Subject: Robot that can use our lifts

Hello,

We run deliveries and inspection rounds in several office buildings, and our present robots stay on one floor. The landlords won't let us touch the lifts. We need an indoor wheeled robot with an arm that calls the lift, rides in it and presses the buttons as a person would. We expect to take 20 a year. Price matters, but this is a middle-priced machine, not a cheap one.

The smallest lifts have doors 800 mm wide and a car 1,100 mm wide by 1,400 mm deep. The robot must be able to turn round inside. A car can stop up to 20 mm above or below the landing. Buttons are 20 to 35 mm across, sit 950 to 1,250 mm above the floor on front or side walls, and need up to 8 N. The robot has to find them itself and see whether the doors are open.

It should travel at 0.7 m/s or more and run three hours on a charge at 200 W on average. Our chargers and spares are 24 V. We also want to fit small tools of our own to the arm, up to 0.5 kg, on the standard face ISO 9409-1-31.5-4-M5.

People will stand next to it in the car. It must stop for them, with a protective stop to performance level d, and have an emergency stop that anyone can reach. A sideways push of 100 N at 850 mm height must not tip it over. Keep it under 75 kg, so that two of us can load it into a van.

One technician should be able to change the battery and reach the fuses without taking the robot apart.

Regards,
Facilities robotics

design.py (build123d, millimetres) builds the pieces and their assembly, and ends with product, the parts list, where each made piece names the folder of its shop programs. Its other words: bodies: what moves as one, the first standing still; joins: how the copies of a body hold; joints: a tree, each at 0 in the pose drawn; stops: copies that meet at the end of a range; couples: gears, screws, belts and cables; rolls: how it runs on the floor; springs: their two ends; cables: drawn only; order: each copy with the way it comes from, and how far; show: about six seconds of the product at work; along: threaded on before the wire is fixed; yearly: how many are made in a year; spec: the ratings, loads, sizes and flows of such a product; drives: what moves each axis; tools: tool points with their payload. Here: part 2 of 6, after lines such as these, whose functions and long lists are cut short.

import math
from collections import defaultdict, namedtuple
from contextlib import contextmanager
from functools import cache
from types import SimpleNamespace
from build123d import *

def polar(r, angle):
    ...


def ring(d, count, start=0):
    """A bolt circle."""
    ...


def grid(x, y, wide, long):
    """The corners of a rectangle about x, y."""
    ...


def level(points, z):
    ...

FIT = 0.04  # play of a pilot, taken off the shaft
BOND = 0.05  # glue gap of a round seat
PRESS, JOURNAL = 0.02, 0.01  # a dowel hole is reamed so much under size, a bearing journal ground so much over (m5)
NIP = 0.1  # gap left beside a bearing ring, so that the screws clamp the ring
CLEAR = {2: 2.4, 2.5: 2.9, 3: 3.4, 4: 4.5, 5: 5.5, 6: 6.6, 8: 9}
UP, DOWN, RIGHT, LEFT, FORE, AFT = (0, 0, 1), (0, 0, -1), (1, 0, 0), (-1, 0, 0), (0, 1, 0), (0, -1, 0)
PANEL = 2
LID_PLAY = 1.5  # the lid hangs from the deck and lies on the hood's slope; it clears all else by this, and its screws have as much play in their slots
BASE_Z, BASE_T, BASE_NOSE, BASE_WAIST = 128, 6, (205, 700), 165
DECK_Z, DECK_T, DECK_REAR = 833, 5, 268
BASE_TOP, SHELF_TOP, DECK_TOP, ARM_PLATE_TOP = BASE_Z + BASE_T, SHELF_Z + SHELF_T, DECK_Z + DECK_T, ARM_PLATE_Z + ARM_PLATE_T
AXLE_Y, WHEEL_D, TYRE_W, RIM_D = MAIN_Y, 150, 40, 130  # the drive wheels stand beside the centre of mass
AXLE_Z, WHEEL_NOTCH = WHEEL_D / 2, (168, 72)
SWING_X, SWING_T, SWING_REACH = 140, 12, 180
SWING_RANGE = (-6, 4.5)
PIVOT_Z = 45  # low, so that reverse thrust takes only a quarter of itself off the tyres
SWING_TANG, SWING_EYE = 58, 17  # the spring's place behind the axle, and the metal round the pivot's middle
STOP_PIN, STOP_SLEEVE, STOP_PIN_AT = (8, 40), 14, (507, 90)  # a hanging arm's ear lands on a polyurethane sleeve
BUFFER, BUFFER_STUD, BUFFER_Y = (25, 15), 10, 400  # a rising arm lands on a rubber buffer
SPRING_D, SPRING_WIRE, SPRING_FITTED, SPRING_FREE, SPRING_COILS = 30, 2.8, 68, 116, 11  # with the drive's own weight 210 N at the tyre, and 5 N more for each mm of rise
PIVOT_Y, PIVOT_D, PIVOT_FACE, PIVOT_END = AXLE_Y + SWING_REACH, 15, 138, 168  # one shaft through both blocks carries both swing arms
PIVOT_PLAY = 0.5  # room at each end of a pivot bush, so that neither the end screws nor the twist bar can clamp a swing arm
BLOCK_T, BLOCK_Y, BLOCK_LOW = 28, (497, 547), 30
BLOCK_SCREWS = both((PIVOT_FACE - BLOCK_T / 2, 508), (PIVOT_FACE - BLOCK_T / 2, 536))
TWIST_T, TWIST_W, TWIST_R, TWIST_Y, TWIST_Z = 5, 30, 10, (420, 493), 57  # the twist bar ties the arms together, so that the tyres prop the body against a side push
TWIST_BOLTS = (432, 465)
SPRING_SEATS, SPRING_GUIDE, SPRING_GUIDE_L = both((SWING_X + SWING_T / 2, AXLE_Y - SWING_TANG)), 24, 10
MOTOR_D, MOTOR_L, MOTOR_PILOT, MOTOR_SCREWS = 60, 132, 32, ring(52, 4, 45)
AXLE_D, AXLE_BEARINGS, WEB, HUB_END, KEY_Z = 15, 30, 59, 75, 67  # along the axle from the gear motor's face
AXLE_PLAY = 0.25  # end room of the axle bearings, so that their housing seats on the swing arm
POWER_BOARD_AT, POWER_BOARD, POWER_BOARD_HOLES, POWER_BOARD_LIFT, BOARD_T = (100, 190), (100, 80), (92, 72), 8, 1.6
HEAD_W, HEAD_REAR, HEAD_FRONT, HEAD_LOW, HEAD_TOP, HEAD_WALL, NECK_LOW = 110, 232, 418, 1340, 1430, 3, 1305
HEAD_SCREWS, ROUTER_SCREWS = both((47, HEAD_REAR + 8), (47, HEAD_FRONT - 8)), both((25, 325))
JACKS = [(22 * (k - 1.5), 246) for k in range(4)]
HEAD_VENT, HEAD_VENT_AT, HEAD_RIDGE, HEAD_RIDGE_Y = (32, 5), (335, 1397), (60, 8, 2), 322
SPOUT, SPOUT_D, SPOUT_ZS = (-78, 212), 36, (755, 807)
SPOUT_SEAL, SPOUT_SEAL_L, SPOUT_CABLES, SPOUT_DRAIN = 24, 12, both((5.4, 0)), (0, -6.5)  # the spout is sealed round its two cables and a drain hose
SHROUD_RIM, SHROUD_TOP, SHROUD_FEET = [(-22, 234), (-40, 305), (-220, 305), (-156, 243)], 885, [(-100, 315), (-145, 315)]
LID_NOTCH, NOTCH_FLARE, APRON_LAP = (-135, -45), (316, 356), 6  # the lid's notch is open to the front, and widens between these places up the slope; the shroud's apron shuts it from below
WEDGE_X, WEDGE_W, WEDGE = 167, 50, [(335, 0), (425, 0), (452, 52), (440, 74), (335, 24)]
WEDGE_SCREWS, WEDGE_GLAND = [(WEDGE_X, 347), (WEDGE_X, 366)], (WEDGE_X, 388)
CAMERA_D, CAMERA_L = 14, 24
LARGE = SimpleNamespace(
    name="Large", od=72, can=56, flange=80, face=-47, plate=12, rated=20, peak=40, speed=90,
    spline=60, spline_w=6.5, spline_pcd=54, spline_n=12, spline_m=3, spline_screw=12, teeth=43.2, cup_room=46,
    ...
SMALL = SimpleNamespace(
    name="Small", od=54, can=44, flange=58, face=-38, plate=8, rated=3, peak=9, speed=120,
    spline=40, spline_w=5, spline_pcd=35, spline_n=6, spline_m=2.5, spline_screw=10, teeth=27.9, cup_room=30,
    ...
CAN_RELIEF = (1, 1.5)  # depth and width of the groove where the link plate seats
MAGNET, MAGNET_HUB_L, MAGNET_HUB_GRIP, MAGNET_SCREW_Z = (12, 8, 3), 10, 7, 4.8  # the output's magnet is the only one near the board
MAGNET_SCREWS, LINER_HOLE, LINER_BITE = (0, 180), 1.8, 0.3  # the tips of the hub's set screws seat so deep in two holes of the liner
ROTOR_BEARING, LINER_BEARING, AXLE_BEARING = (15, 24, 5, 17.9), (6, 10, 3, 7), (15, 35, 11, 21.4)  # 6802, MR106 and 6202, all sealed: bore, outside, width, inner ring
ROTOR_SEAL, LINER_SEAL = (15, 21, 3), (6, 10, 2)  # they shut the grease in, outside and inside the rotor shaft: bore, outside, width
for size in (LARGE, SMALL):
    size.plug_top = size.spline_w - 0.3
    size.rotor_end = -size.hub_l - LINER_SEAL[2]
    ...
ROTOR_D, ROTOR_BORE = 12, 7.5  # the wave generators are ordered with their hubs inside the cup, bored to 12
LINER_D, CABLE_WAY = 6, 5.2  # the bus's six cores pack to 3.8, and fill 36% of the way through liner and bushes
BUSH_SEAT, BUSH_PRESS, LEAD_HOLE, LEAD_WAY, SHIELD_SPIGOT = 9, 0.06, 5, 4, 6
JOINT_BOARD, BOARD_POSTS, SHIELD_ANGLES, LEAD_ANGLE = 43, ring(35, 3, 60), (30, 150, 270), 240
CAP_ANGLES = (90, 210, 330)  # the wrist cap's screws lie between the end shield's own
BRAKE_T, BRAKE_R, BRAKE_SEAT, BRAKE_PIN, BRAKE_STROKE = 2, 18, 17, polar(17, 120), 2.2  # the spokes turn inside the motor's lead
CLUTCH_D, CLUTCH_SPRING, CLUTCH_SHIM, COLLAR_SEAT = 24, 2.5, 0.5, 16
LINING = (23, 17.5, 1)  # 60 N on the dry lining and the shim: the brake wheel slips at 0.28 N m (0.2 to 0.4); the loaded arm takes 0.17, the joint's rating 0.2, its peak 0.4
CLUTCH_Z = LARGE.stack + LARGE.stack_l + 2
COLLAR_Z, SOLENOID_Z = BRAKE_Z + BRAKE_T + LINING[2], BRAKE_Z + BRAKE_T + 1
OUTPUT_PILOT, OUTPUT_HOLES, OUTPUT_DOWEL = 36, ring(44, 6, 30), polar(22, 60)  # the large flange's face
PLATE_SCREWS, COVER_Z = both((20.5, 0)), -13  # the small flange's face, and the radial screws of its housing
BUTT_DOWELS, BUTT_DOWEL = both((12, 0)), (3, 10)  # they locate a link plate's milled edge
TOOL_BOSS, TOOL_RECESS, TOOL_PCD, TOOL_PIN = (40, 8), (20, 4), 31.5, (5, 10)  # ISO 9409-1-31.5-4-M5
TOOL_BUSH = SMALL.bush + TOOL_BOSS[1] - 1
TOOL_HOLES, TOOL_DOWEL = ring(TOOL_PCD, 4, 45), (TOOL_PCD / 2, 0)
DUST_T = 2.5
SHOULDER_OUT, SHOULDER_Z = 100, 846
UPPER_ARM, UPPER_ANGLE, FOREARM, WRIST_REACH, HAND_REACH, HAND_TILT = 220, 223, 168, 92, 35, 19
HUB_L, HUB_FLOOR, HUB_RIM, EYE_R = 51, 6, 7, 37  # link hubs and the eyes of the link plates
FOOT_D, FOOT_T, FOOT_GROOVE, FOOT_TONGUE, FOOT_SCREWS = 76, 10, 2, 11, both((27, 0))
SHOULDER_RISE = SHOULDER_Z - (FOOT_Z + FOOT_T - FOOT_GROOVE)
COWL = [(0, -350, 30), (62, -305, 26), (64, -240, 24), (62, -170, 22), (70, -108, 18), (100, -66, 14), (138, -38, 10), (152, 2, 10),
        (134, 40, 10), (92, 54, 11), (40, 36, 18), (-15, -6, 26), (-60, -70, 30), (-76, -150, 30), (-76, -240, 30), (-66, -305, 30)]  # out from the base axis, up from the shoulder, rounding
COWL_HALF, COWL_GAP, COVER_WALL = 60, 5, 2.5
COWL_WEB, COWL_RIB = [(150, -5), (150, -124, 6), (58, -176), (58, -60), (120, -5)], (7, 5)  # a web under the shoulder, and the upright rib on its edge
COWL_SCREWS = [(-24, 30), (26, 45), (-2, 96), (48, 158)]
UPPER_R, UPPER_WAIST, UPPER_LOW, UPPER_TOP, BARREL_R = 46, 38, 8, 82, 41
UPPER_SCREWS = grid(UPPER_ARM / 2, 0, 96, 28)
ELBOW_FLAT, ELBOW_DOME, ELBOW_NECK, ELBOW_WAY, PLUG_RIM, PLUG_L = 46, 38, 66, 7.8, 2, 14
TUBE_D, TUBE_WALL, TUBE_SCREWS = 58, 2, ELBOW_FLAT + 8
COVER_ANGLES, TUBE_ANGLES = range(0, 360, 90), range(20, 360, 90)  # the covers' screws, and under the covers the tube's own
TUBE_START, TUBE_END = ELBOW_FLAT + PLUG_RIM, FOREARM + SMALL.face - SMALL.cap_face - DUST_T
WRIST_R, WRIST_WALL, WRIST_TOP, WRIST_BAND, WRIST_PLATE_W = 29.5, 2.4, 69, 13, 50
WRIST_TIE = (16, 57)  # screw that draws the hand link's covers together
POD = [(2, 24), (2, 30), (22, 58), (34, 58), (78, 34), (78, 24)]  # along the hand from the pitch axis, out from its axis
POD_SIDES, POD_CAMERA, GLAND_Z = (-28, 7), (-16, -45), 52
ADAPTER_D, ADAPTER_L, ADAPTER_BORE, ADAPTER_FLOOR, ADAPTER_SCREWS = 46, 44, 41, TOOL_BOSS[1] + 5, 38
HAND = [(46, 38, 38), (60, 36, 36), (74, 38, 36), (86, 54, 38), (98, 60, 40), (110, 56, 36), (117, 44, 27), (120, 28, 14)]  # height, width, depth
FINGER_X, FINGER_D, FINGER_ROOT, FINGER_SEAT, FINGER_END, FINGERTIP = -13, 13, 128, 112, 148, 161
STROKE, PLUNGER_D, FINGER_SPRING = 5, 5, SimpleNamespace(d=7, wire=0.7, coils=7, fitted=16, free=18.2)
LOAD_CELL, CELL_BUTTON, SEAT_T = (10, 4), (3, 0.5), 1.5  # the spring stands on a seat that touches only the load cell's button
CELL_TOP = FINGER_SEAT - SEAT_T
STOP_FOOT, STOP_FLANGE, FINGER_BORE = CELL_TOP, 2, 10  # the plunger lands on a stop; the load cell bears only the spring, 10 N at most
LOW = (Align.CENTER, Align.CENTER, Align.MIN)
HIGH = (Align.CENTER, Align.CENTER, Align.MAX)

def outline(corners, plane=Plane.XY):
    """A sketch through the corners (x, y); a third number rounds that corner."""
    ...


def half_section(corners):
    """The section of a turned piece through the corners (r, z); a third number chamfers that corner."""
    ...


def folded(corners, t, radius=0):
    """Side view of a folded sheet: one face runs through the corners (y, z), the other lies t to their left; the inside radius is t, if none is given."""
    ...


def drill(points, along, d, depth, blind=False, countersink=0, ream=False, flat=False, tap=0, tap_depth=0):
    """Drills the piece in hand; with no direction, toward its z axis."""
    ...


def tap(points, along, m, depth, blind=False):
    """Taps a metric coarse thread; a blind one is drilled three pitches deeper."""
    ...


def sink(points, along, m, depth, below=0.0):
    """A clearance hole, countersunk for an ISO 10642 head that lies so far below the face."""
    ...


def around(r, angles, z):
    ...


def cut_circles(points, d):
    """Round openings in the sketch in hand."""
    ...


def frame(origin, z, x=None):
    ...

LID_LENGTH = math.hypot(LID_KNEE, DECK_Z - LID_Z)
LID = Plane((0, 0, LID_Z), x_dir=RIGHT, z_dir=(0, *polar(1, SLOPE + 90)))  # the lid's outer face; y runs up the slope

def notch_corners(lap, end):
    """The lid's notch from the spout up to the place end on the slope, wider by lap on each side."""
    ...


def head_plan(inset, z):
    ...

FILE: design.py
def make_head_lid():
    with BuildPart() as lid:
        extrude(head_plan(0, 0), HEAD_WALL)
        fillet(lid.edges().group_by(Axis.Z)[-1], 2)
        with BuildSketch(Plane((0, HEAD_RIDGE_Y, HEAD_WALL))):
            SlotOverall(*HEAD_RIDGE[:2], rotation=90)
        extrude(amount=HEAD_RIDGE[2])
        fillet(lid.edges().group_by(Axis.Z)[-1], 1.5)
        with BuildSketch():
            with Locations(*HEAD_SCREWS, *ROUTER_SCREWS):
                Circle(CLEAR[3] / 2)
            with Locations(*JACKS):
                Circle(6.5 / 2)  # SMA bulkhead jack
        extrude(amount=HEAD_WALL, mode=Mode.SUBTRACT)
    return lid.part


def funnel(wall):
    """The shroud's outside, or with a wall the room in it. The spout is the mouth's outline drawn in to a circle."""
    half, inset = SPOUT_D / 2 - wall, 1.4 * wall  # the walls lean, so they are wider in plan
    points, spout, mouth = [Vector(*c) for c in SHROUD_RIM], [], []
    for k, p in enumerate(points):
        a, b = (points[k - 1] - p).normalized(), (points[(k + 1) % len(points)] - p).normalized()
        inward = (a + b) / abs(a.cross(b).Z)
        spout.append((*tuple(Vector(*SPOUT) - inward * half)[:2], half - 0.3))
        mouth.append((*tuple(p + inward * inset)[:2], 12 - inset))
    rows = [*[(spout, z) for z in SPOUT_ZS], (mouth, SHROUD_TOP)]
    return Solid.make_loft([outline(corners, Plane.XY.offset(z)).face().outer_wire() for corners, z in rows], ruled=True)


def make_shroud():
    with BuildPart() as shroud:
        add(funnel(0))
        extrude(outline(notch_corners(APRON_LAP, LID_LENGTH - LID_PLAY), LID.offset(-PANEL - LID_PLAY)), -COVER_WALL)
        for x, y in SHROUD_FEET:  # feet on the deck
            web = [(DECK_REAR - 12, DECK_TOP), (y - 12, DECK_TOP), (y - 12, SHROUD_TOP - 6), (y - 22, SHROUD_TOP - 6)]
            extrude(outline(web, Plane.YZ.offset(x)), 2, both=True)
            extrude(outline([(x - 7, DECK_REAR), (x + 7, DECK_REAR), (x + 7, y + 7, 4), (x - 7, y + 7, 4)], Plane.XY.offset(DECK_TOP)), 3)
        with Locations(*level(SHROUD_FEET, DECK_TOP)):
            Cylinder(CLEAR[4] / 2, 3, align=LOW, mode=Mode.SUBTRACT)
        add(funnel(COVER_WALL), mode=Mode.SUBTRACT)
        with Locations((*SPOUT, SPOUT_ZS[0])):
            Cylinder(SPOUT_D / 2 - 1, SPOUT_SEAL_L, align=LOW)
            Cylinder(SPOUT_SEAL / 2, SPOUT_SEAL_L, align=LOW, mode=Mode.SUBTRACT)
    return shroud.part


def wedge_eye():
    """The hand camera's place: z looks out of the housing's brow, forward and up, over the parked arm to the lift's buttons."""
    low, high = Vector(WEDGE_X, *WEDGE[2]), Vector(WEDGE_X, *WEDGE[3])
    return frame((low + high) / 2, Vector(RIGHT).cross(low - high), RIGHT)


def make_camera_housing():
    with BuildPart() as housing:
        extrude(outline(WEDGE, Plane.YZ.offset(WEDGE_X)), WEDGE_W / 2, both=True)
        fillet(housing.edges().filter_by_position(Axis.Z, 1, 100), 3)
        room = [(376, 0), (415, 0), (415, 56), (376, 38)]
        extrude(outline(room, Plane.YZ.offset(WEDGE_X)), WEDGE_W / 2 - 3, both=True, mode=Mode.SUBTRACT)
        with Locations(wedge_eye()):
            Cylinder(CAMERA_D / 2 + 0.1, CAMERA_L, align=HIGH, mode=Mode.SUBTRACT)
            Cylinder(5, 2.5 * CAMERA_L, align=HIGH, mode=Mode.SUBTRACT)
        with Locations(*WEDGE_SCREWS):
            Cylinder(1.1, 11, align=LOW, mode=Mode.SUBTRACT)
    return housing.part


# ---------------------------------------------------------------- wheel drives: z runs outward along the axle

SWING_BUSH = 20


def on_arm(y, z, angle=0):
    """The point of a swing arm, from its axle, that comes to (y, z) when the arm has risen by the angle."""
    v = Vector(y - PIVOT_Y, z - PIVOT_Z).rotate(Axis.Z, angle)
    return round(v.X + SWING_REACH, 3), round(v.Y + PIVOT_Z - AXLE_Z, 3)


def make_swing_arm():
    seat, tang, tab, foot = BASE_Z - SPRING_FITTED - AXLE_Z, -SWING_TANG, 10, SPRING_D / 2 + 2
    (x, y), (pin_x, pin_y) = on_arm(PIVOT_Y, PIVOT_Z), on_arm(*STOP_PIN_AT, SWING_RANGE[0])
    ear, pad = pin_x + STOP_SLEEVE / 2, [on_arm(BUFFER_Y + way, BASE_Z - BUFFER[1], SWING_RANGE[1]) for way in (BUFFER[0] / 2 + 2, AXLE_Y - BUFFER_Y)]
    with BuildPart() as arm:
        with BuildSketch():
            Circle(33)
            add(outline([(0, -32), (x + SWING_EYE, y - SWING_EYE, 14), (x + SWING_EYE, pin_y + 10, 12), (ear, pin_y + 10, 3), (ear, pin_y - 22, 8), *pad]))
            add(outline([(0, -32), (0, seat), (tang + tab, seat), (tang + tab, seat + SPRING_GUIDE_L, 2), (tang - tab, seat + SPRING_GUIDE_L, 2), (tang - tab, seat),
                         (tang - foot, seat), (tang - foot, seat - 10, 4)]))
            cut_circles([(0, 0)], MOTOR_PILOT)
        extrude(amount=SWING_T)
        drill(level(MOTOR_SCREWS, SWING_T), DOWN, CLEAR[5], SWING_T)
        drill([(x, y, SWING_T)], DOWN, SWING_BUSH, SWING_T, ream=True)
        drill(level([on_arm(at, TWIST_Z) for at in TWIST_BOLTS], SWING_T), DOWN, CLEAR[8], SWING_T)
    return arm.part


TWIST_FOLD = [(-SWING_X, TWIST_Y[1] - TWIST_Y[0]), (-SWING_X, 0), (SWING_X, 0), (SWING_X, TWIST_Y[1] - TWIST_Y[0])]


def make_twist_bar():
    """x is the height, z runs aft along the legs."""
    with BuildPart() as bar:
        extrude(folded(TWIST_FOLD, TWIST_T, TWIST_R), TWIST_W / 2, both=True)
        for side in (1, -1):
            drill([(0, side * SWING_X, TWIST_Y[1] - y) for y in TWIST_BOLTS], (0, -side, 0), CLEAR[8], TWIST_T)
    return bar.part


def make_pivot_block():
    with BuildPart() as block:
        extrude(outline([(BLOCK_Y[0], BLOCK_LOW), (BLOCK_Y[1], BLOCK_LOW), (BLOCK_Y[1], BASE_Z), (BLOCK_Y[0], BASE_Z)], Plane.YZ), BLOCK_T / 2, both=True)
        drill([(BLOCK_T / 2, PIVOT_Y, PIVOT_Z)], LEFT, PIVOT_D + BOND, BLOCK_T, ream=True)
        drill([(BLOCK_T / 2, *STOP_PIN_AT)], LEFT, STOP_PIN[0] - PRESS, BLOCK_T, ream=True)
        tap([(0, y, BASE_Z) for _, y in BLOCK_SCREWS[::2]], DOWN, 6, 16, blind=True)
    return block.part


def make_pivot_bush():
    bore, r, back, end = (PIVOT_D + 0.05) / 2, SWING_BUSH / 2 + 0.02, PIVOT_FACE - SWING_X + PIVOT_PLAY, PIVOT_END - SWING_X - PIVOT_PLAY
    with BuildPart() as bush:
        revolve(half_section([(bore, back, 0.3), (13, back, 0.3), (13, 0), (r, 0), (r, SWING_T), (r - 0.2, SWING_T + 1), (r - 0.2, end, 0.5), (bore, end, 0.3)]), Axis.Z)
    return bush.part


def make_spring_guide():
    """Driven into the base plate from above; its nose keeps the wheel's spring in place."""
    tight, nose = SPRING_GUIDE / 2 + 0.025, SPRING_GUIDE / 2 - 0.2
    with BuildPart() as guide:
        revolve(half_section([(0, -SPRING_GUIDE_L), (nose, -SPRING_GUIDE_L, 1.5), (nose, -1), (tight, 0), (tight, BASE_T), (tight + 2, BASE_T), (tight + 2, BASE_T + 5, 0.5), (0, BASE_T + 5)]), Axis.Z)
    return guide.part


def make_axle_housing():
    seat, end = AXLE_BEARING[1] / 2, AXLE_BEARINGS + 2 * AXLE_BEARING[2]
    with BuildPart() as housing:
        revolve(half_section([(seat, SWING_T, 0.5), (32, SWING_T, 0.5), (32, SWING_T + 6, 0.5), (21, SWING_T + 6), (21, end + 2, 0.5),
                              (15, end + 2), (15, end), (seat, end)]), Axis.Z)
        drill(level(MOTOR_SCREWS, SWING_T), UP, CLEAR[5], 6)
    return housing.part


def make_bearing_retainer():
    pilot, r, end = (MOTOR_PILOT - FIT) / 2, (AXLE_BEARING[1] - FIT) / 2, AXLE_BEARINGS - AXLE_PLAY
    with BuildPart() as sleeve:
        revolve(half_section([(14.5, SWING_T - 4), (pilot, SWING_T - 4, 0.4), (pilot, SWING_T), (r, SWING_T), (r, end, 0.4), (14.5, end)]), Axis.Z)
    return sleeve.part


AXLE_START, AXLE_END, SOCKET_END, SOCKET_SLOT, KEY = 5, HUB_END - 0.5, 26, 23, (5, 12, 3)  # key: DIN 6885 width, length, seat depth


def make_axle():
    r, spacer = AXLE_D / 2, AXLE_BEARINGS + 2 * AXLE_BEARING[2]
    journal, slip = r + JOURNAL / 2, r - 0.01
    with BuildPart() as axle:
        revolve(half_section([(0, AXLE_START), (10.5, AXLE_START, 0.5), (10.5, AXLE_BEARINGS), (journal, AXLE_BEARINGS), (journal, spacer), (slip, spacer + 1),
                              (slip, AXLE_END, 0.5), (0, AXLE_END)]), Axis.Z)
        drill([(0, 0, AXLE_START)], UP, 12, SOCKET_END - AXLE_START, blind=True, ream=True)
        tap([(0, 0, AXLE_END)], DOWN, 6, 14, blind=True)
        with BuildSketch(Plane.YZ):  # open keyway for the gear motor's shaft
            with Locations((0, AXLE_START)):
                SlotOverall(2 * (SOCKET_SLOT - AXLE_START), 4, rotation=90)
        extrude(amount=11, mode=Mode.SUBTRACT)
        with BuildSketch(Plane.YZ.offset(r - KEY[2])):
            with Locations((0, KEY_Z)):
                SlotOverall(KEY[1], KEY[0], rotation=90)
        extrude(amount=KEY[2], mode=Mode.SUBTRACT)
    return axle.part


def make_wheel_spacer():
    start, bore = AXLE_BEARINGS + 2 * AXLE_BEARING[2], AXLE_D / 2 + 0.1
    with BuildPart() as spacer:
        revolve(half_section([(bore, start, 0.3), (10.5, start, 0.3), (10.5, WEB, 0.3), (bore, WEB, 0.3)]), Axis.Z)
    return spacer.part


KEYWAY_TO = AXLE_D / 2 + 2.3


def make_wheel():
    r, bore, start = RIM_D / 2, AXLE_D / 2, HUB_END - TYRE_W
    with BuildPart() as wheel:
        revolve(half_section([(bore, WEB, 0.5), (r - 5, WEB), (r - 5, start, 0.5), (r, start, 1), (r, HUB_END, 1), (bore, HUB_END, 0.5)]), Axis.Z)
        drill(level(ring(78, 6, 30), HUB_END), DOWN, 24, HUB_END - WEB)
        with Locations((0, 0, WEB)):
            Box(KEYWAY_TO, KEY[0], HUB_END - WEB, align=(Align.MIN, Align.CENTER, Align.MIN), mode=Mode.SUBTRACT)
    return wheel.part


def tube(d, bore, length):
    with BuildPart() as sleeve:
        Cylinder(d / 2, length, align=LOW)
        Cylinder(bore / 2, length, align=LOW, mode=Mode.SUBTRACT)
    return sleeve.part


def make_wheel_spring():
    return tube(SPRING_D, SPRING_D - 2 * SPRING_WIRE, SPRING_FITTED)


# ---------------------------------------------------------------- joint cartridges

def gear_housing(s):
    r, low, seat = s.od / 2 - 0.05, s.bearing_low + 1, s.bearing[1] / 2
    with BuildPart() as housing:
        revolve(half_section([(seat, low, 0.3), (r, low, 0.3), (r, s.split, 0.3), (s.spline / 2, s.split, 0.3), (s.spline / 2, 0), (s.cup_room / 2, 0, 0.3),
                              (s.cup_room / 2, -10), (s.relief / 2, -10), (s.relief / 2, s.bearing_top), (seat, s.bearing_top)]), Axis.Z)
        tap(level(ring(s.spline_pcd, s.spline_n), 0), DOWN, s.spline_m, 6.5, blind=True)
        tap(level(s.link_holes, s.split), DOWN, s.link_m, 8, blind=True)
        tap(level(s.keepers, s.split), DOWN, 2, 7, blind=True)
        tap(level(ring(s.cap_pcd, 6, 15), low), UP, s.link_m, 6, blind=True)
        if s is SMALL:  # for the forearm tube or the covers
            tap(around(r, COVER_ANGLES, COVER_Z), None, 2.5, 6.5, blind=True)
    return housing.part


def bearing_cap(s):
    r, top, seat = s.od / 2 - 0.05, s.bearing_low + 1 - NIP, s.bearing[1] / 2
    with BuildPart() as cap:
        revolve(half_section([(s.seal[1] / 2, s.cap_face, 0.3), (r, s.cap_face, 0.2), (r, top, 0.3), (seat, top, 0.2), (seat, s.bearing_low), (s.seal[1] / 2, s.bearing_low)]), Axis.Z)
        sink(level(ring(s.cap_pcd, 6, 15), s.cap_face), UP, s.link_m, top - s.cap_face)
    return cap.part


def output_hub(s):
    r, shoulder, pilot, top = s.bearing[0] / 2, s.seal[0] / 2 - 0.5, (s.boss_bore - FIT) / 2, s.cup_face + s.boss_t - 0.4
    bore = (LINER_D + BOND) / 2
    with BuildPart() as hub:
        revolve(half_section([(bore, s.hub_end), (r, s.hub_end, 0.3), (r, s.bearing_top), (shoulder, s.bearing_top), (shoulder, s.cup_face, 0.3),
                              (pilot, s.cup_face), (pilot, top, 0.3), (bore, top)]), Axis.Z)
        tap(level(ring(s.boss_pcd, 6, 30), s.hub_end), UP, s.boss_m, s.cup_face - s.hub_end)
        tap(level(s.flange_holes, s.hub_end), UP, s.flange_screw[0], s.cup_face - s.hub_end)
    return hub.part


def cup_washer(s):
    """Spreads the load of the screws over the flexspline's boss."""
    with BuildPart() as washer:
        with BuildSketch():
            Circle(s.boss / 2)
            cut_circles([(0, 0)], s.boss_bore)
        extrude(amount=s.washer)
        drill(level(ring(s.boss_pcd, 6, 30), s.washer), DOWN, CLEAR[s.boss_m], s.washer)
    return washer.part


def flange_back(s):
    """The corners of a flange from its rim round the seal's running face to its bore."""
    r, back, boss, pilot = s.flange / 2, s.cap_face - 0.5, s.seal[0] / 2, (s.bearing[0] - FIT) / 2
    return [(r, s.face, 0.3), (r, back, 0.3), (boss, back), (boss, s.bearing_low, 0.5), (pilot, s.bearing_low), (pilot, s.pilot_end, 0.3), (BUSH_SEAT / 2, s.pilot_end, 0.5)]


def press_dowels(points, z):
    drill(level(points, z), UP, BUTT_DOWEL[0] - PRESS, BUTT_DOWEL[1] / 2 + 0.7, blind=True, ream=True)


def output_flange(s):
    back, floor = s.cap_face - 0.5, s.face + s.recess
    recess = [(OUTPUT_PILOT / 2, floor), (OUTPUT_PILOT / 2, s.face, 0.5)] if s.recess else []
    with BuildPart() as flange:
        revolve(half_section([(BUSH_SEAT / 2, floor, 0.5), *recess, *flange_back(s)]), Axis.Z)
        drill(level(s.flange_holes, s.pilot_end), DOWN, CLEAR[s.flange_screw[0]], s.pilot_end - floor)
        if s is LARGE:
            tap(level(OUTPUT_HOLES, s.face), UP, 4, back - s.face)
            drill([(*OUTPUT_DOWEL, s.face)], UP, 4 - PRESS, back - s.face, ream=True)
        else:
            sink(level(PLATE_SCREWS, back), DOWN, 4, back - s.face)
            press_dowels(BUTT_DOWELS, s.face)
    return flange.part


def make_tool_flange():
    """Its own screws lie sunk under the tool's face, so a tool comes off and the bearing stays clamped."""
    s, boss, recess = SMALL, (TOOL_BOSS[0] - FIT) / 2, TOOL_RECESS[0] / 2
    face = s.face - TOOL_BOSS[1]
    floor = face + TOOL_RECESS[1]
    with BuildPart() as flange:
        revolve(half_section([(BUSH_SEAT / 2, floor, 0.5), (recess, floor), (recess, face, 0.5), (boss, face, 0.5), (boss, s.face), *flange_back(s)]), Axis.Z)
        drill(level(s.flange_holes, s.pilot_end), DOWN, CLEAR[3], s.pilot_end - s.face)
        drill(level(s.flange_holes, face), UP, 6, TOOL_BOSS[1], blind=True, flat=True)
        tap(level(TOOL_HOLES, face), UP, 5, 8.5, blind=True)
        drill([(*TOOL_DOWEL, face)], UP, TOOL_PIN[0] + JOURNAL, 6.5, blind=True, ream=True)
    return flange.part

def motor_housing(s):
    r, nose, can, bore = s.od / 2 - 0.05, (s.spline - FIT) / 2, (s.can - FIT) / 2, (s.stator + BOND) / 2
    room, seat, lip, floor, boss = s.stator / 2 - 1.3, ROTOR_BEARING[1] / 2, ROTOR_SEAL[1] / 2, s.washer_seat, s.rotor_seal
    with BuildPart() as housing:
        revolve(half_section([(lip, boss, 0.3), (lip + 3, boss, 0.3), (lip + 3, s.nose), (nose, s.nose, 0.3), (nose, s.split), (r, s.split, 0.3), (r, s.seat, 0.3), (can, s.seat),
                              (can, s.can_end, 0.5), (bore, s.can_end, 0.3), (bore, s.stack), (room, s.stack), (room, s.web), (seat, s.web, 0.3), (seat, floor), (lip, floor)]), Axis.Z)
        groove, top = s.can / 2 - CAN_RELIEF[0], s.seat + CAN_RELIEF[1]
        revolve(outline([(groove, s.seat), (r, s.seat), (r, top), (groove, top)], Plane.XZ), Axis.Z, mode=Mode.SUBTRACT)
        drill(level(s.link_holes, s.split), UP, CLEAR[s.link_m], s.seat - s.split)
        sink(level(s.keepers, s.seat), DOWN, 2, s.seat - s.split)
        sink(around(can, SHIELD_ANGLES, s.shield_screws), None, 2, can - bore + 0.1, below=0.1)
        if s is SMALL:
            drill(around(can, CAP_ANGLES, s.shield_screws), None, CLEAR[2], can - bore + 0.1)
    return housing.part


def end_shield(s):
    r, spigot, low, seat, lip = s.can / 2 - 0.1, s.stator / 2, s.can_end - SHIELD_SPIGOT, ROTOR_BEARING[1] / 2, ROTOR_BEARING[1] / 2 - 1.25
    with BuildPart() as shield:
        revolve(half_section([(seat, low, 0.3), (spigot, low, 0.3), (spigot, s.can_end), (r, s.can_end), (r, s.shield_top, 0.3),
                              (lip, s.shield_top), (lip, s.can_end), (seat, s.can_end)]), Axis.Z)
        tap(level(BOARD_POSTS, s.shield_top), DOWN, 2, 4, blind=True)
        drill([(*polar(s.lead_r, LEAD_ANGLE), s.shield_top)], DOWN, LEAD_HOLE, s.shield_top - low)
        if s is LARGE:
            drill([(*BRAKE_PIN, s.shield_top)], DOWN, 8 + BOND, s.shield_top - low, ream=True)
        tap(around(spigot, SHIELD_ANGLES + CAP_ANGLES * (s is SMALL), s.shield_screws), None, 2, 5.2, blind=True)
    return shield.part


def rotor_shaft(s):
    """Its ends are bored for the liner's seal, inside the gear, and for the liner's bearing, under the board."""
    end, journal, shoulder, seat = (ROTOR_D - 0.02) / 2, (ROTOR_BEARING[0] + JOURNAL) / 2, ROTOR_BEARING[3] / 2 - 0.2, (s.rotor_bore - BOND) / 2
    low, bearing, bore = s.stack - 2, s.can_end - ROTOR_BEARING[2], ROTOR_BORE / 2
    slip, tight = (BRAKE_SEAT - 0.05) / 2, COLLAR_SEAT / 2 + 0.02
    clutch = [(seat, CLUTCH_Z, 0.5), (slip, CLUTCH_Z), (slip, COLLAR_Z), (tight, COLLAR_Z), (tight, bearing - NIP, 0.2), (journal, bearing - NIP)]
    neck = clutch if s is LARGE else [(seat, bearing, 0.2), (journal, bearing)]
    seal, seal_floor, race, race_floor = LINER_SEAL[1] / 2, s.rotor_end + LINER_SEAL[2], LINER_BEARING[1] / 2, s.rotor_top - LINER_BEARING[2]
    with BuildPart() as shaft:
        revolve(half_section([(seal, s.rotor_end, 0.3), (end, s.rotor_end, 0.3), (end, s.plug_top), (journal, s.plug_top, 0.5), (journal, s.web), (shoulder, s.web), (shoulder, low - 1),
                              (seat + 1.5, low - 1), (seat + 1.5, low), (seat, low), *neck, (journal, s.code_wheel, 0.3), (end, s.code_wheel), (end, s.rotor_top, 0.2),
                              (race, s.rotor_top, 0.3), (race, race_floor), (bore, race_floor), (bore, seal_floor), (seal, seal_floor)]), Axis.Z)
    return shaft.part


def liner(s):
    """Ground, for its seal and its bearing."""
    r, bore, length = (LINER_D - JOURNAL) / 2, CABLE_WAY / 2, s.liner_end - s.hub_end
    with BuildPart() as sleeve:
        revolve(half_section([(bore, 0), (r, 0), (r, length - 0.5), (r - 0.15, length), (bore, length)]), Axis.Z)
        drill(around(r, MAGNET_SCREWS, length - MAGNET_HUB_GRIP + MAGNET_SCREW_Z), None, LINER_HOLE, 1)
    return sleeve.part


def make_magnet_hub():
    """It comes off the liner by its set screws, which frees the board, and it holds the bush that keeps the cable off the liner's cut end."""
    r, spigot, bore, seat = MAGNET[0] / 2, (MAGNET[1] - BOND) / 2, LINER_D / 2, BUSH_SEAT / 2
    with BuildPart() as hub:
        revolve(half_section([(bore, 0, 0.3), (spigot, 0, 0.3), (spigot, MAGNET[2]), (r, MAGNET[2]), (r, MAGNET_HUB_L, 0.5), (seat, MAGNET_HUB_L, 0.3),
                              (seat, MAGNET_HUB_GRIP), (bore, MAGNET_HUB_GRIP)]), Axis.Z)
        tap(around(r, MAGNET_SCREWS, MAGNET_SCREW_Z), None, 2, r - bore + 0.2)
    return hub.part


def cable_bush(length):
    """The cores slide in it as they twist; they leave by its flared top."""
    r, bore = (BUSH_SEAT + BUSH_PRESS) / 2, CABLE_WAY / 2
    with BuildPart() as bush:
        revolve(half_section([(bore, 0), (r, 0, 0.3), (r, length, 0.3), (bore, length, 1)]), Axis.Z)
    return bush.part


def make_liner_bush():
    return cable_bush(MAGNET_HUB_L - MAGNET_HUB_GRIP)


def make_short_flange_bush():
    return cable_bush(LARGE.bush)


def make_long_flange_bush():
    return cable_bush(SMALL.bush)


def make_tool_flange_bush():
    return cable_bush(TOOL_BUSH)


def dust_ring(s):
    return tube(2 * (BARREL_R if s is LARGE else WRIST_R), s.od + 0.2, DUST_T)


def make_large_gear_housing():
    return gear_housing(LARGE)


def make_small_gear_housing():
    return gear_housing(SMALL)


def make_large_bearing_cap():
    return bearing_cap(LARGE)


def make_small_bearing_cap():
    return bearing_cap(SMALL)


def make_large_output_hub():
    return output_hub(LARGE)


def make_small_output_hub():
    return output_hub(SMALL)


def make_large_cup_washer():
    return cup_washer(LARGE)


def make_small_cup_washer():
    return cup_washer(SMALL)


def make_large_output_flange():
    return output_flange(LARGE)


def make_small_output_flange():
    return output_flange(SMALL)


def make_large_motor_housing():
    return motor_housing(LARGE)


def make_small_motor_housing():
    return motor_housing(SMALL)


def make_large_end_shield():
    return end_shield(LARGE)


def make_small_end_shield():
    return end_shield(SMALL)


def make_large_rotor_shaft():
    return rotor_shaft(LARGE)


def make_small_rotor_shaft():
    return rotor_shaft(SMALL)


def make_large_liner():
    return liner(LARGE)


def make_small_liner():
    return liner(SMALL)


def make_large_dust_ring():
    return dust_ring(LARGE)


def make_small_dust_ring():
    return dust_ring(SMALL)


def make_brake_wheel():
    """The brake's pin drops between its spokes when the power fails; the rotor then slips in it until it stands."""
    with BuildPart() as wheel:
        with BuildSketch():
            Circle(13)
            with PolarLocations(BRAKE_R / 2, 6, 30):
                RectangleRounded(BRAKE_R, 4, 1)
        extrude(amount=BRAKE_T)
        drill([(0, 0, BRAKE_T)], DOWN, BRAKE_SEAT, BRAKE_T, ream=True)
    return wheel.part


def make_brake_collar():
    """It carries the clutch's lining; the rotor's bearing stands on its hub and backs it up."""
    bore, r, hub, high = COLLAR_SEAT / 2, LINING[0] / 2, ROTOR_BEARING[3] / 2, LARGE.can_end - ROTOR_BEARING[2] - COLLAR_Z
    with BuildPart() as collar:
        revolve(half_section([(bore, 0, 0.2), (r, 0), (r, high - 0.5), (hub, high - 0.5), (hub, high), (bore, high)]), Axis.Z)
    return collar.part


JOINT_BOARD_BORE, JOINT_BOARD_NOTCH = 7, (17, 5)  # the notch lets the cable come up from the housing's side


def make_joint_board():
    with BuildPart() as board:
        with BuildSketch():
            Circle(JOINT_BOARD / 2)
            cut_circles([(0, 0)], JOINT_BOARD_BORE)
            cut_circles(BOARD_POSTS, 2.2)
            with Locations((JOINT_BOARD_NOTCH[0], 0)):
                RectangleRounded(10, JOINT_BOARD_NOTCH[1], 1, align=(Align.MIN, Align.CENTER), mode=Mode.SUBTRACT)
        extrude(amount=BOARD_T)
    return board.part


def make_power_board():
    with BuildPart() as board:
        with BuildSketch():
            Rectangle(*POWER_BOARD)
            cut_circles(grid(0, 0, *POWER_BOARD_HOLES), 3.2)
        extrude(amount=BOARD_T)
    return board.part


# ---------------------------------------------------------------- links

def output_pilot():
    """The corners of the ring that enters a large flange's recess; the flange's face is z = 0."""
    r = (OUTPUT_PILOT - FIT) / 2
    return [(r, 0), (r, 3, 0.5), (15, 3)]


GROOVE_Y = (FOOT_TONGUE - LARGE.plate) / 2  # the shoulder plate's tongue is milled from one side


def make_arm_foot():
    with BuildPart() as foot:
        revolve(half_section([(15, -FOOT_T, 0.5), (FOOT_D / 2, -FOOT_T, 0.5), (FOOT_D / 2, 0, 0.5), *output_pilot()]), Axis.Z)
        with Locations((0, GROOVE_Y, -FOOT_T)):
            Box(FOOT_D, FOOT_TONGUE + FIT, FOOT_GROOVE, align=LOW, mode=Mode.SUBTRACT)
        drill(level(OUTPUT_HOLES, 0), DOWN, CLEAR[4], FOOT_T)
        drill([(*OUTPUT_DOWEL, 0)], DOWN, 4.02, FOOT_T, ream=True)
        sink(level(FOOT_SCREWS, 0), DOWN, 6, FOOT_T - FOOT_GROOVE, below=0.1)
    return foot.part


HUB_R, HUB_WALL = 28.5, 2.5
HUB_WINDOW, HUB_WINDOW_D = 17.5, 12  # where the cable leaves the shoulder's hub


def make_link_hub():
    r, bore, pilot = HUB_R, HUB_R - HUB_WALL, (LARGE.can - FIT) / 2
    with BuildPart() as hub:
        revolve(half_section([(15, -HUB_FLOOR, 0.5), (bore, -HUB_FLOOR), (bore, -HUB_L - 2), (pilot, -HUB_L - 2, 0.5), (pilot, -HUB_L), (LARGE.od / 2 - 0.05, -HUB_L, 0.3),
                              (LARGE.od / 2 - 0.05, HUB_RIM - HUB_L, 0.3), (r, HUB_RIM - HUB_L), (r, 0, 0.5), *output_pilot()]), Axis.Z)
        drill(level(OUTPUT_HOLES, 0), DOWN, CLEAR[4], HUB_FLOOR)
        drill([(*OUTPUT_DOWEL, 0)], DOWN, 4.02, HUB_FLOOR, ream=True)
        tap(level(LARGE.link_holes, -HUB_L), UP, 3, HUB_RIM)
        drill([(r, 0, -HUB_WINDOW)], None, HUB_WINDOW_D, HUB_WALL + 1)
    return hub.part


def eye_holes(s, x=0, y=0):
    drill([(x + u, y + v, s.plate) for u, v in s.link_holes], DOWN, CLEAR[s.link_m], s.plate)


def butt_holes(s, reach, thread):
    """The screws' and the dowels' holes in a plate's milled edge."""
    tap([(reach, y, s.plate / 2) for y, _ in PLATE_SCREWS], LEFT, 4, thread, blind=True)
    drill([(reach, y, s.plate / 2) for y, _ in BUTT_DOWELS], LEFT, BUTT_DOWEL[0] + 0.02, BUTT_DOWEL[1] / 2 + 1.5, blind=True, ream=True)


def make_shoulder_plate():
    x, y, half = SHOULDER_OUT, SHOULDER_RISE, FOOT_D / 2 - 2
    corners = [(-7, 0), (-7, 20, 5), (7, 20, 5), (7, 0), (half, 0), (46, 85, 40), (x + 24, y - 26), (x - 27, y + 23), (-half, 75, 40), (-half, 0)]
    with BuildPart() as plate:
        with BuildSketch():
            add(outline(corners))
            with Locations((x, y)):
                Circle(EYE_R)
            cut_circles([(x, y)], LARGE.can)
            cut_circles([(0, 62), (42, 122)], 36)
        extrude(amount=LARGE.plate)
        with Locations((0, 0, FOOT_TONGUE)):
            Box(2 * FOOT_D, 2 * (FOOT_GROOVE + 1), LARGE.plate, align=LOW, mode=Mode.SUBTRACT)
        eye_holes(LARGE, x, y)
        drill(level(COWL_SCREWS, LARGE.plate), DOWN, CLEAR[3], LARGE.plate)
        tap([(u, 0, LARGE.plate / 2) for u, _ in FOOT_SCREWS], FORE, 6, 14, blind=True)
    return plate.part


def make_upper_arm_plate():
    with BuildPart() as plate:
        with BuildSketch():
            with Locations((0, 0), (UPPER_ARM, 0)):
                Circle(EYE_R)
            with Locations((UPPER_ARM / 2, 0)):
                Rectangle(UPPER_ARM, 48)
                SlotOverall(76, 28, mode=Mode.SUBTRACT)
            cut_circles([(0, 0), (UPPER_ARM, 0)], LARGE.can)
        extrude(amount=LARGE.plate)
        for x in (0, UPPER_ARM):
            eye_holes(LARGE, x)
        drill(level(UPPER_SCREWS, LARGE.plate), DOWN, CLEAR[3], LARGE.plate)
    return plate.part


def make_elbow_plate():
    middle = LARGE.plate / 2
    with BuildPart() as plate:
        with BuildSketch():
            Circle(EYE_R)
            Rectangle(ELBOW_FLAT, 52, align=(Align.MIN, Align.CENTER))
            cut_circles([(0, 0)], LARGE.can)
        extrude(amount=LARGE.plate)
        eye_holes(LARGE)
        butt_holes(LARGE, ELBOW_FLAT, 10)
        drill([(ELBOW_FLAT, 0, middle)], LEFT, ELBOW_WAY, ELBOW_FLAT - LARGE.can / 2 + 0.5)
        tap(around(EYE_R, (90, 270), middle), None, 2.5, EYE_R - LARGE.can / 2 + 0.1)
    return plate.part


PLUG_SCREWS, PLUG_DOWELS = ring(2 * PLATE_SCREWS[0][0], 2, 45), ring(2 * BUTT_DOWELS[0][0], 2, 45)


def make_tube_plug():
    r = (TUBE_D - 2 * TUBE_WALL - BOND) / 2
    with BuildPart() as plug:
        revolve(half_section([(9, 0, 0.5), (TUBE_D / 2, 0, 0.3), (TUBE_D / 2, PLUG_RIM), (r, PLUG_RIM), (r, PLUG_L, 0.5), (9, PLUG_L, 1)]), Axis.Z)
        drill(level(PLUG_SCREWS, PLUG_L), DOWN, 7.5, 6, blind=True, flat=True)
        drill(level(PLUG_SCREWS, PLUG_L), DOWN, CLEAR[4], PLUG_L)
        press_dowels(PLUG_DOWELS, 0)
        tap(around(r, (*COVER_ANGLES, *TUBE_ANGLES), TUBE_SCREWS - ELBOW_FLAT), None, 2.5, 7.5, blind=True)
    return plug.part


def make_forearm_tube():
    r, bore, length = TUBE_D / 2, TUBE_D / 2 - TUBE_WALL, TUBE_END - TUBE_START
    with BuildPart() as forearm:
        revolve(half_section([(bore, 0, 0.5), (r, 0, 0.2), (r, length, 0.2), (bore, length, 0.5)]), Axis.Z)
        for at in (TUBE_SCREWS, FOREARM + SMALL.face - COVER_Z):
            drill(around(r, COVER_ANGLES, at - TUBE_START), None, CLEAR[2.5], TUBE_WALL + 0.1)
        sink(around(r, TUBE_ANGLES, TUBE_SCREWS - TUBE_START), None, 2.5, TUBE_WALL + 0.1, below=0.2)
    return forearm.part


def wrist_plate(reach, notch):
    with BuildPart() as plate:
        with BuildSketch():
            Circle(SMALL.od / 2)
            Rectangle(reach, WRIST_PLATE_W, align=(Align.MIN, Align.CENTER))
            with Locations((reach, 0)):  # way out for the cable
                SlotOverall(2 * notch, 8, mode=Mode.SUBTRACT)
            cut_circles([(0, 0)], SMALL.can)
        extrude(amount=SMALL.plate)
        eye_holes(SMALL)
        butt_holes(SMALL, reach, 8)
    return plate.part


def make_wrist_plate():
    return wrist_plate(WRIST_REACH, 26)


def make_hand_plate():
    return wrist_plate(HAND_REACH, 11)


# ---------------------------------------------------------------- arm covers

def pillow(side, wall):
    """Half of the cowl from its middle plane, or with a wall the room in it. x is out from the base axis, y up from the shoulder."""
    points = [Vector(x, y) for x, y, _ in COWL]
    ways = [(points[(k + 1) % len(points)] - points[k - 1]).normalized() for k in range(len(points))]
    wires = []
    for depth, rounding in ((0, 0), (0.25, 0.015), (0.5, 0.08), (0.7, 0.2), (0.85, 0.4), (0.95, 0.68), (1, 1)):
        z = side * (depth * (COWL_HALF - wall) - bool(wall) * (not depth))
        section = [p + Vector(-w.Y, w.X) * (wall * (1 - rounding / 2) + rounding * row[2]) + Vector(0, 0, z) for p, w, row in zip(points, ways, COWL)]
        wires.append(Wire([Edge.make_spline(section, periodic=True, parameters=list(range(len(section) + 1)))]))
    return Solid.make_loft(wires)


def screw_bosses(points, foot, top, screw_side):
    """Bosses from a link plate's face out to a cover's wall: the heads lie sunk in one cover, the threads bite in the other."""
    way = math.copysign(1, top - foot)
    with Locations(*[frame((x, y, foot), (0, 0, way)) for x, y in points]):
        Cylinder(5 if screw_side else 4, abs(top - foot) - 1, align=LOW)
        if screw_side:
            Cylinder(CLEAR[3] / 2, 4, align=LOW, mode=Mode.SUBTRACT)
            with Locations((0, 0, 4)):
                Cylinder(3.2, abs(top - foot), align=LOW, mode=Mode.SUBTRACT)
        else:
            Cylinder(1.1, 12, align=LOW, mode=Mode.SUBTRACT)


def cowl(side):
    with BuildPart() as shell:
        add(pillow(side, 0))
        (out, top), (_, low, _) = COWL_WEB[:2]
        extrude(outline(COWL_WEB), COVER_WALL, dir=(0, 0, side))
        with BuildSketch():
            with Locations((out - COWL_RIB[0] / 2 + 0.5, (top + low) / 2)):
                RectangleRounded(COWL_RIB[0], top - low + 2, 3)
        extrude(amount=side * COWL_RIB[1])
        add(pillow(side, COVER_WALL), mode=Mode.SUBTRACT)
        with Locations((0, ARM_PLATE_TOP + COWL_GAP - SHOULDER_Z)):
            Box(400, 300, 200, align=(Align.CENTER, Align.MAX, Align.CENTER), mode=Mode.SUBTRACT)
        screw_bosses([(x, y - SHOULDER_RISE) for x, y in COWL_SCREWS], side * LARGE.plate / 2, side * COWL_HALF, side < 0)
        if side > 0:
            with Locations((SHOULDER_OUT, 0, COWL_HALF)):
                Cylinder(LARGE.od / 2 + 0.4, 4 * COVER_WALL, mode=Mode.SUBTRACT)
    return shell.part


def make_inner_cowl():
    return cowl(1)


def make_outer_cowl():
    return cowl(-1)


BARREL_END = LARGE.cap_face + DUST_T


def upper_arm_body(wall):
    """The upper arm's outside, or with a wall the room in it: round at both axes and waisted between them."""
    r, waist, half = UPPER_R - wall, UPPER_WAIST - wall, UPPER_ARM / 2
    flank = (half**2 + waist**2 - r**2) / (2 * (r - waist))
    x, y = polar(r, math.degrees(math.atan2(flank + waist, half)))
    with BuildPart() as solid:
        with BuildSketch(Plane.XY.offset(UPPER_LOW + wall)):
            with BuildLine():
                ThreePointArc((x, y), (-r, 0), (x, -y))
                ThreePointArc((x, -y), (half, -waist), (UPPER_ARM - x, -y))
                ThreePointArc((UPPER_ARM - x, -y), (UPPER_ARM + r, 0), (UPPER_ARM - x, y))
                ThreePointArc((UPPER_ARM - x, y), (half, waist), (x, y))
            make_face()
        extrude(amount=UPPER_TOP - UPPER_LOW - 2 * wall)
        levels = solid.edges().group_by(Axis.Z)
        fillet(levels[0] + levels[-1], 8 - wall)
    return solid.part


def upper_cover(side):
    with BuildPart() as shell:
        add(upper_arm_body(0))
        if side < 0:
            with Locations((0, 0, BARREL_END)):
                Cylinder(BARREL_R, LARGE.seat - BARREL_END, align=LOW)
                Cylinder(BARREL_R - COVER_WALL, LARGE.seat - BARREL_END, align=LOW, mode=Mode.SUBTRACT)
        else:
            with Locations((UPPER_ARM, 0, UPPER_TOP - 7)):  # a collar that hides the shoulder's flange
                Cylinder(LARGE.flange / 2 + 0.5 + COVER_WALL, 12, align=LOW)
                Cylinder(LARGE.flange / 2 + 0.5, 12, align=LOW, mode=Mode.SUBTRACT)
        add(upper_arm_body(COVER_WALL), mode=Mode.SUBTRACT)
        split(bisect_by=Plane.XY.offset(LARGE.middle), keep=Keep.TOP if side > 0 else Keep.BOTTOM)
        screw_bosses(UPPER_SCREWS, LARGE.middle + side * LARGE.plate / 2, UPPER_TOP if side > 0 else UPPER_LOW, side < 0)
    return shell.part


def make_upper_arm_shell():
    return upper_cover(1)


def make_upper_arm_cover():
    return upper_cover(-1)


def tee(r, low, high, dome, neck, neck_z, reach, blend):
    """A barrel about z with a rounded top, and a neck along x."""
    with BuildPart() as solid:
        revolve(outline([(0, low), (r, low), (r, high, dome), (0, high)], Plane.XZ), Axis.Z)
        with Locations(frame((0, 0, neck_z), RIGHT, UP)):
            Cylinder(neck, reach, align=LOW)
        if blend:
            fillet(solid.edges().filter_by(GeomType.BSPLINE), blend)
    return solid.part


def elbow_cover(side):
    """z = 0 is the forearm's axis."""
    low, neck = DUST_T - HUB_L - LARGE.plate / 2, TUBE_D / 2 + 0.1
    with BuildPart() as shell:
        add(tee(BARREL_R, low, ELBOW_DOME, 4.5, neck + WRIST_WALL, 0, ELBOW_NECK, 1.5))
        add(tee(BARREL_R - COVER_WALL, low - 1, ELBOW_DOME - COVER_WALL, 2, neck, 0, ELBOW_NECK + 1, 0), mode=Mode.SUBTRACT)
        split(bisect_by=Plane.XZ, keep=Keep.BOTTOM if side > 0 else Keep.TOP)
        with Locations(frame((0, side * EYE_R, 0), (0, side, 0))):
            Cylinder(4, BARREL_R - EYE_R, align=LOW)
            Cylinder(CLEAR[2.5] / 2, BARREL_R - EYE_R, align=LOW, mode=Mode.SUBTRACT)
        for angle in (45, -45):
            y, z = polar(side, angle)
            with Locations(frame((TUBE_SCREWS, 0, 0), (0, y, z))):
                Cylinder(CLEAR[2.5] / 2, neck + 5, align=LOW, mode=Mode.SUBTRACT)
    return shell.part


def make_upper_elbow_cover():
    return elbow_cover(1)


def make_lower_elbow_cover():
    return elbow_cover(-1)


def wrist_neck(wall):
    """The wrist link from its band round the pitch joint out to the round end at the forearm; z = 0 is the forearm's axis."""
    wide, end = 2 * (WRIST_R - wall), WRIST_REACH - DUST_T
    rows = [(31, 2 * WRIST_BAND, 2.5), (43, 31, 10), (60, 46, 21), (77, 57, 28), (end + bool(wall), 58.8, 29.3)]  # x, thickness, corner radius
    with BuildPart() as solid:
        for x, thick, corner in rows:
            with BuildSketch(Plane.YZ.offset(x)):
                RectangleRounded(wide, thick - 2 * wall, corner - wall)
        loft()
        with BuildSketch():
            Circle(wide / 2)
            Rectangle(rows[0][0], wide, align=(Align.MIN, Align.CENTER))
        extrude(amount=WRIST_BAND - wall, both=True)
    return solid.part


def make_wrist_cover():
    with BuildPart() as shell:
        add(wrist_neck(0))
        add(wrist_neck(2), mode=Mode.SUBTRACT)
        Cylinder(WRIST_R - WRIST_WALL, 4 * WRIST_BAND, mode=Mode.SUBTRACT)
        with Locations((WRIST_R - 4.5, 0, 0)):  # way for the bus, under the dust ring
            Cylinder(4, WRIST_BAND, align=LOW, mode=Mode.SUBTRACT)
    return shell.part


def radial_holes(angles, z, d, start=0):
    with Locations(*[frame((*polar(start, a), z), (*polar(1, a), 0)) for a in angles]):
        Cylinder(d / 2, 3 * WRIST_R, align=LOW, mode=Mode.SUBTRACT)


def make_wrist_sleeve():
    with BuildPart() as sleeve:
        with Locations((0, 0, SMALL.cap_face)):
            add(tube(2 * WRIST_R, 2 * (WRIST_R - WRIST_WALL), SMALL.middle - WRIST_BAND - DUST_T - SMALL.cap_face))
        radial_holes((90, 270), COVER_Z, CLEAR[2.5])
    return sleeve.part


def make_wrist_cap():
    low, r = SMALL.middle + WRIST_BAND + DUST_T, WRIST_R - WRIST_WALL
    with BuildPart() as cap:
        revolve(outline([(r, low), (WRIST_R, low), (WRIST_R, WRIST_TOP, 7), (0, WRIST_TOP), (0, WRIST_TOP - WRIST_WALL), (r, WRIST_TOP - WRIST_WALL, 7 - WRIST_WALL)], Plane.XZ), Axis.Z)
        with Locations(*[frame((*polar(SMALL.can / 2, a), SMALL.shield_screws), (*polar(1, a), 0), UP) for a in CAP_ANGLES]):
            Box(2 * (SMALL.shield_screws - low), 7, r - SMALL.can / 2 + 1, align=LOW)
        radial_holes(CAP_ANGLES, SMALL.shield_screws, CLEAR[2])
        radial_holes(CAP_ANGLES, SMALL.shield_screws, 4.2, WRIST_R - 2)
    return cap.part


def hand_cover(side):
    low, neck, (x, z) = SMALL.cap_face + DUST_T, WRIST_R - 1.5, WRIST_TIE
    with BuildPart() as shell:
        add(tee(WRIST_R, low, WRIST_TOP, 7, neck, SMALL.middle, HAND_REACH - 0.3, 0))
        add(tee(WRIST_R - WRIST_WALL, low - 1, WRIST_TOP - WRIST_WALL, 7 - WRIST_WALL, neck - WRIST_WALL, SMALL.middle, HAND_REACH, 0), mode=Mode.SUBTRACT)
        split(bisect_by=Plane.XZ, keep=Keep.BOTTOM if side > 0 else Keep.TOP)
        radial_holes([90 * side], COVER_Z, CLEAR[2.5])
        with Locations(frame((x, 0, z), (0, side, 0))):
            Cylinder(3.6, 19, align=LOW)
            if side > 0:
                Cylinder(1.3, 5, align=LOW, mode=Mode.SUBTRACT)
                with Locations((0, 0, 5)):
                    Cylinder(2.3, 30, align=LOW, mode=Mode.SUBTRACT)
            else:
                Cylinder(0.85, 10, align=LOW, mode=Mode.SUBTRACT)
        if side < 0:
            radial_holes([270], GLAND_Z, 6)
    return shell.part


def make_outer_hand_cover():
    return hand_cover(-1)


def make_inner_hand_cover():
    return hand_cover(1)


POD_SEAT, POD_LENS = WRIST_R + 4, -32  # where its screw's head bears, and the camera's front


def make_camera_pod():
    with BuildPart() as pod:
        extrude(outline([(-out, SMALL.middle - along) for along, out in POD], Plane.YZ.offset(POD_SIDES[0])), POD_SIDES[1] - POD_SIDES[0], dir=RIGHT)
        fillet(pod.edges().filter_by_position(Axis.Y, -100, -26), 3)
        Cylinder(WRIST_R, 200, mode=Mode.SUBTRACT)
        with Locations((0, 0, SMALL.cap_face + DUST_T)):  # clear of the turning flange
            Cylinder(WRIST_R + 1.5, 60, align=HIGH, mode=Mode.SUBTRACT)
        radial_holes([270], COVER_Z, CLEAR[2.5])
        radial_holes([270], COVER_Z, 5.5, POD_SEAT)
        with Locations((*POD_CAMERA, POD_LENS + CAMERA_L)):
            Cylinder(CAMERA_D / 2 + 0.1, 70, align=HIGH, mode=Mode.SUBTRACT)
            Cylinder(3, 30, align=LOW, mode=Mode.SUBTRACT)
    return pod.part


# ---------------------------------------------------------------- hand: z runs from the last flange to the fingertip

def make_tool_adapter():
    r, bore, (skirt, face) = ADAPTER_D / 2, ADAPTER_BORE / 2, TOOL_BOSS
    with BuildPart() as adapter:
        revolve(half_section([(9, face, 0.5), (skirt / 2, face), (skirt / 2, 0.5, 0.5), (r, 0.5, 0.3), (r, ADAPTER_L, 0.5), (bore, ADAPTER_L, 0.5),
                              (bore, ADAPTER_FLOOR), (9, ADAPTER_FLOOR, 0.5)]), Axis.Z)
        drill(level(TOOL_HOLES, face), UP, CLEAR[5], ADAPTER_FLOOR - face)
        drill([(*TOOL_DOWEL, face)], UP, TOOL_PIN[0] - PRESS, ADAPTER_FLOOR - face, ream=True)
        drill(around(r, SHIELD_ANGLES, ADAPTER_SCREWS), None, CLEAR[3], r - bore + 0.1)
    return adapter.part


HAND_ROOM = FINGER_SEAT - 10


def make_hand():
    with BuildPart() as hand:
        for z, wide, deep in HAND:
            with BuildSketch(Plane.XY.offset(z)):
                RectangleRounded(wide, deep, deep / 2 - 1)
        loft()
        spigot, top = ADAPTER_BORE / 2 - 0.15, HAND[0][0]
        revolve(half_section([(0, ADAPTER_SCREWS - 6), (spigot, ADAPTER_SCREWS - 6, 1), (spigot, ADAPTER_L), (ADAPTER_D / 2 - 1, ADAPTER_L), (ADAPTER_D / 2 - 1, top, 0.5), (0, top)]), Axis.Z)
        with Locations((FINGER_X, 0, FINGER_ROOT)):
            Cone(FINGER_D / 2 + 5, FINGER_D / 2 + 2, 22, align=HIGH)
            Cylinder(FINGER_D / 2 + 0.1, FINGER_ROOT - STOP_FOOT, align=HIGH, mode=Mode.SUBTRACT)
            Cylinder(LOAD_CELL[0] / 2 + 0.1, FINGER_ROOT - CELL_TOP + LOAD_CELL[1], align=HIGH, mode=Mode.SUBTRACT)  # load cell
            Cylinder(2, 40, align=HIGH, mode=Mode.SUBTRACT)
        Cylinder(13.5, HAND_ROOM, align=LOW, mode=Mode.SUBTRACT)
        radial_holes(SHIELD_ANGLES, ADAPTER_SCREWS, 2.2)
    return hand.part


COLLAR = FINGER_SEAT + FINGER_SPRING.fitted


def make_finger_stop():
    bore, sleeve, top = FINGER_SPRING.d / 2 + 0.25, FINGER_BORE / 2 - 0.05, STOP_FOOT + STOP_FLANGE
    with BuildPart() as stop:
        revolve(half_section([(bore, STOP_FOOT, 0.3), (FINGER_D / 2, STOP_FOOT, 0.3), (FINGER_D / 2, top), (sleeve, top), (sleeve, COLLAR - STROKE, 0.2), (bore, COLLAR - STROKE, 0.2)]), Axis.Z)
    return stop.part


def make_spring_seat():
    """It floats in the finger stop's bore, and its spigot centres the spring."""
    r, spigot = FINGER_SPRING.d / 2 + 0.1, FINGER_SPRING.d / 2 - FINGER_SPRING.wire - 0.1
    with BuildPart() as seat:
        revolve(half_section([(0, 0), (r, 0, 0.2), (r, SEAT_T), (spigot, SEAT_T), (spigot, 2 * SEAT_T, 0.3), (0, 2 * SEAT_T)]), Axis.Z)
    return seat.part


def make_finger():
    r, guide, bore, foot = FINGER_D / 2, PLUNGER_D / 2 + 0.05, FINGER_BORE / 2, STOP_FOOT + STOP_FLANGE
    with BuildPart() as finger:
        revolve(half_section([(bore, foot), (r, foot, 0.5), (r, FINGER_END, 1), (guide, FINGER_END), (guide, COLLAR + 2), (bore, COLLAR + 2)]), Axis.Z)
    return finger.part


def make_plunger():
    r, collar, tail, end = PLUNGER_D / 2, FINGER_BORE / 2 - 0.2, FINGER_SEAT + SEAT_T + STROKE + 1, FINGERTIP - 2
    with BuildPart() as plunger:
        revolve(half_section([(0, tail), (r, tail, 0.5), (r, COLLAR), (collar, COLLAR), (collar, COLLAR + 2, 0.3), (r, COLLAR + 2), (r, end, 0.5), (0, end)]), Axis.Z)
    return plunger.part


def make_finger_spring():
    return tube(FINGER_SPRING.d, FINGER_SPRING.d - 2 * FINGER_SPRING.wire, FINGER_SPRING.fitted)


# ---------------------------------------------------------------- standard parts

SCREW_NAMES = {"ISO4762": "Cap screw", "ISO7380": "Button screw", "ISO10642": "Countersunk screw", "ISO4026": "Set screw", "TAPPING": "Tapping screw"}
CAP_HEADS = {2: 3.8, 2.5: 4.5, 3: 5.5, 4: 7, 5: 8.5, 6: 10, 8: 13}
DOMED_HEADS = {2.5: (4.7, 1.4), 3: (5.7, 1.65), 4: (7.6, 2.2), 6: (10.5, 3.3), 8: (14, 4.4), 2.2: (4.2, 1.8), 2.9: (5.5, 2.4), 4.8: (9.1, 3.9)}


def screw_size(standard):
    kind, size = standard.split()
    return (kind, *map(float, size.lstrip("M").split("x")))


def make_screw(standard):
    kind, d, length = screw_size(standard)
    r, top = d / 2, 0
    tip = [(0, -length), (0.1 * d, -length), (r, 0.8 * d - length)] if kind == "TAPPING" else [(0, -length), (r, -length, 0.4 if kind == "ISO4026" else 0.1 * d)]
    if kind == "ISO4762":
        wide, top = CAP_HEADS[d] / 2, d
        head = [(r, 0), (wide, 0), (wide, top, 0.1 * d)]
    elif kind == "ISO10642":
        head = [(r, -0.62 * d), (1.12 * d, 0)]
    elif kind == "ISO4026":
        head = [(r, 0)]
    else:
        wide, top = DOMED_HEADS[d][0] / 2, DOMED_HEADS[d][1]
        head = [(r, 0), (wide, 0), (wide, 0.2 * top), (0.85 * wide, 0.6 * top), (0.5 * wide, top)]
    with BuildPart() as screw:
        revolve(half_section([*tip, *head, (0, top)]), Axis.Z)
        with BuildSketch(Plane.XY.offset(top)):
            RegularPolygon((0.4 if kind == "ISO4762" else 0.27) * d, 6, major_radius=False)
        extrude(amount=-0.35 * d, mode=Mode.SUBTRACT)
    return screw.part


def make_nut(d, flats, high, collar=0):
    with BuildPart() as nut:
        with BuildSketch():
            RegularPolygon(flats / 2, 6, major_radius=False)
        extrude(amount=high)
        if collar:
            Cylinder(0.45 * flats, collar, align=LOW)
        Cylinder(d / 2, high + collar, align=LOW, mode=Mode.SUBTRACT)
    return nut.part


def make_pin(d, length, low=0):
    with BuildPart() as pin:
        revolve(half_section([(0, low), (d / 2, low, 0.1 * d), (d / 2, low + length, 0.1 * d), (0, low + length)]), Axis.Z)
    return pin.part

def make_hammer_nut():
    with BuildPart() as nut:
        extrude(outline([(-8, 0), (-8, -2.4), (-6.2, -4.2), (6.2, -4.2), (8, -2.4), (8, 0)], Plane.YZ), 3.9, both=True)
        extrude(outline([(-3.9, -8, 3.5), (3.9, -8), (3.9, 8, 3.5), (-3.9, 8)]), -4.2, mode=Mode.INTERSECT)
        extrude(outline([(-3.9, -3.9, 3.5), (3.9, -3.9), (3.9, 3.9, 3.5), (-3.9, 3.9)]), 1.6)
        Cylinder(2, 10, mode=Mode.SUBTRACT)
    return nut.part


def make_clinch_nut():
    with BuildPart() as nut:
        revolve(half_section([(2, -0.9), (2.7, -0.9), (2.7, 0), (3.95, 0), (3.95, 2), (2, 2)]), Axis.Z)
    return nut.part
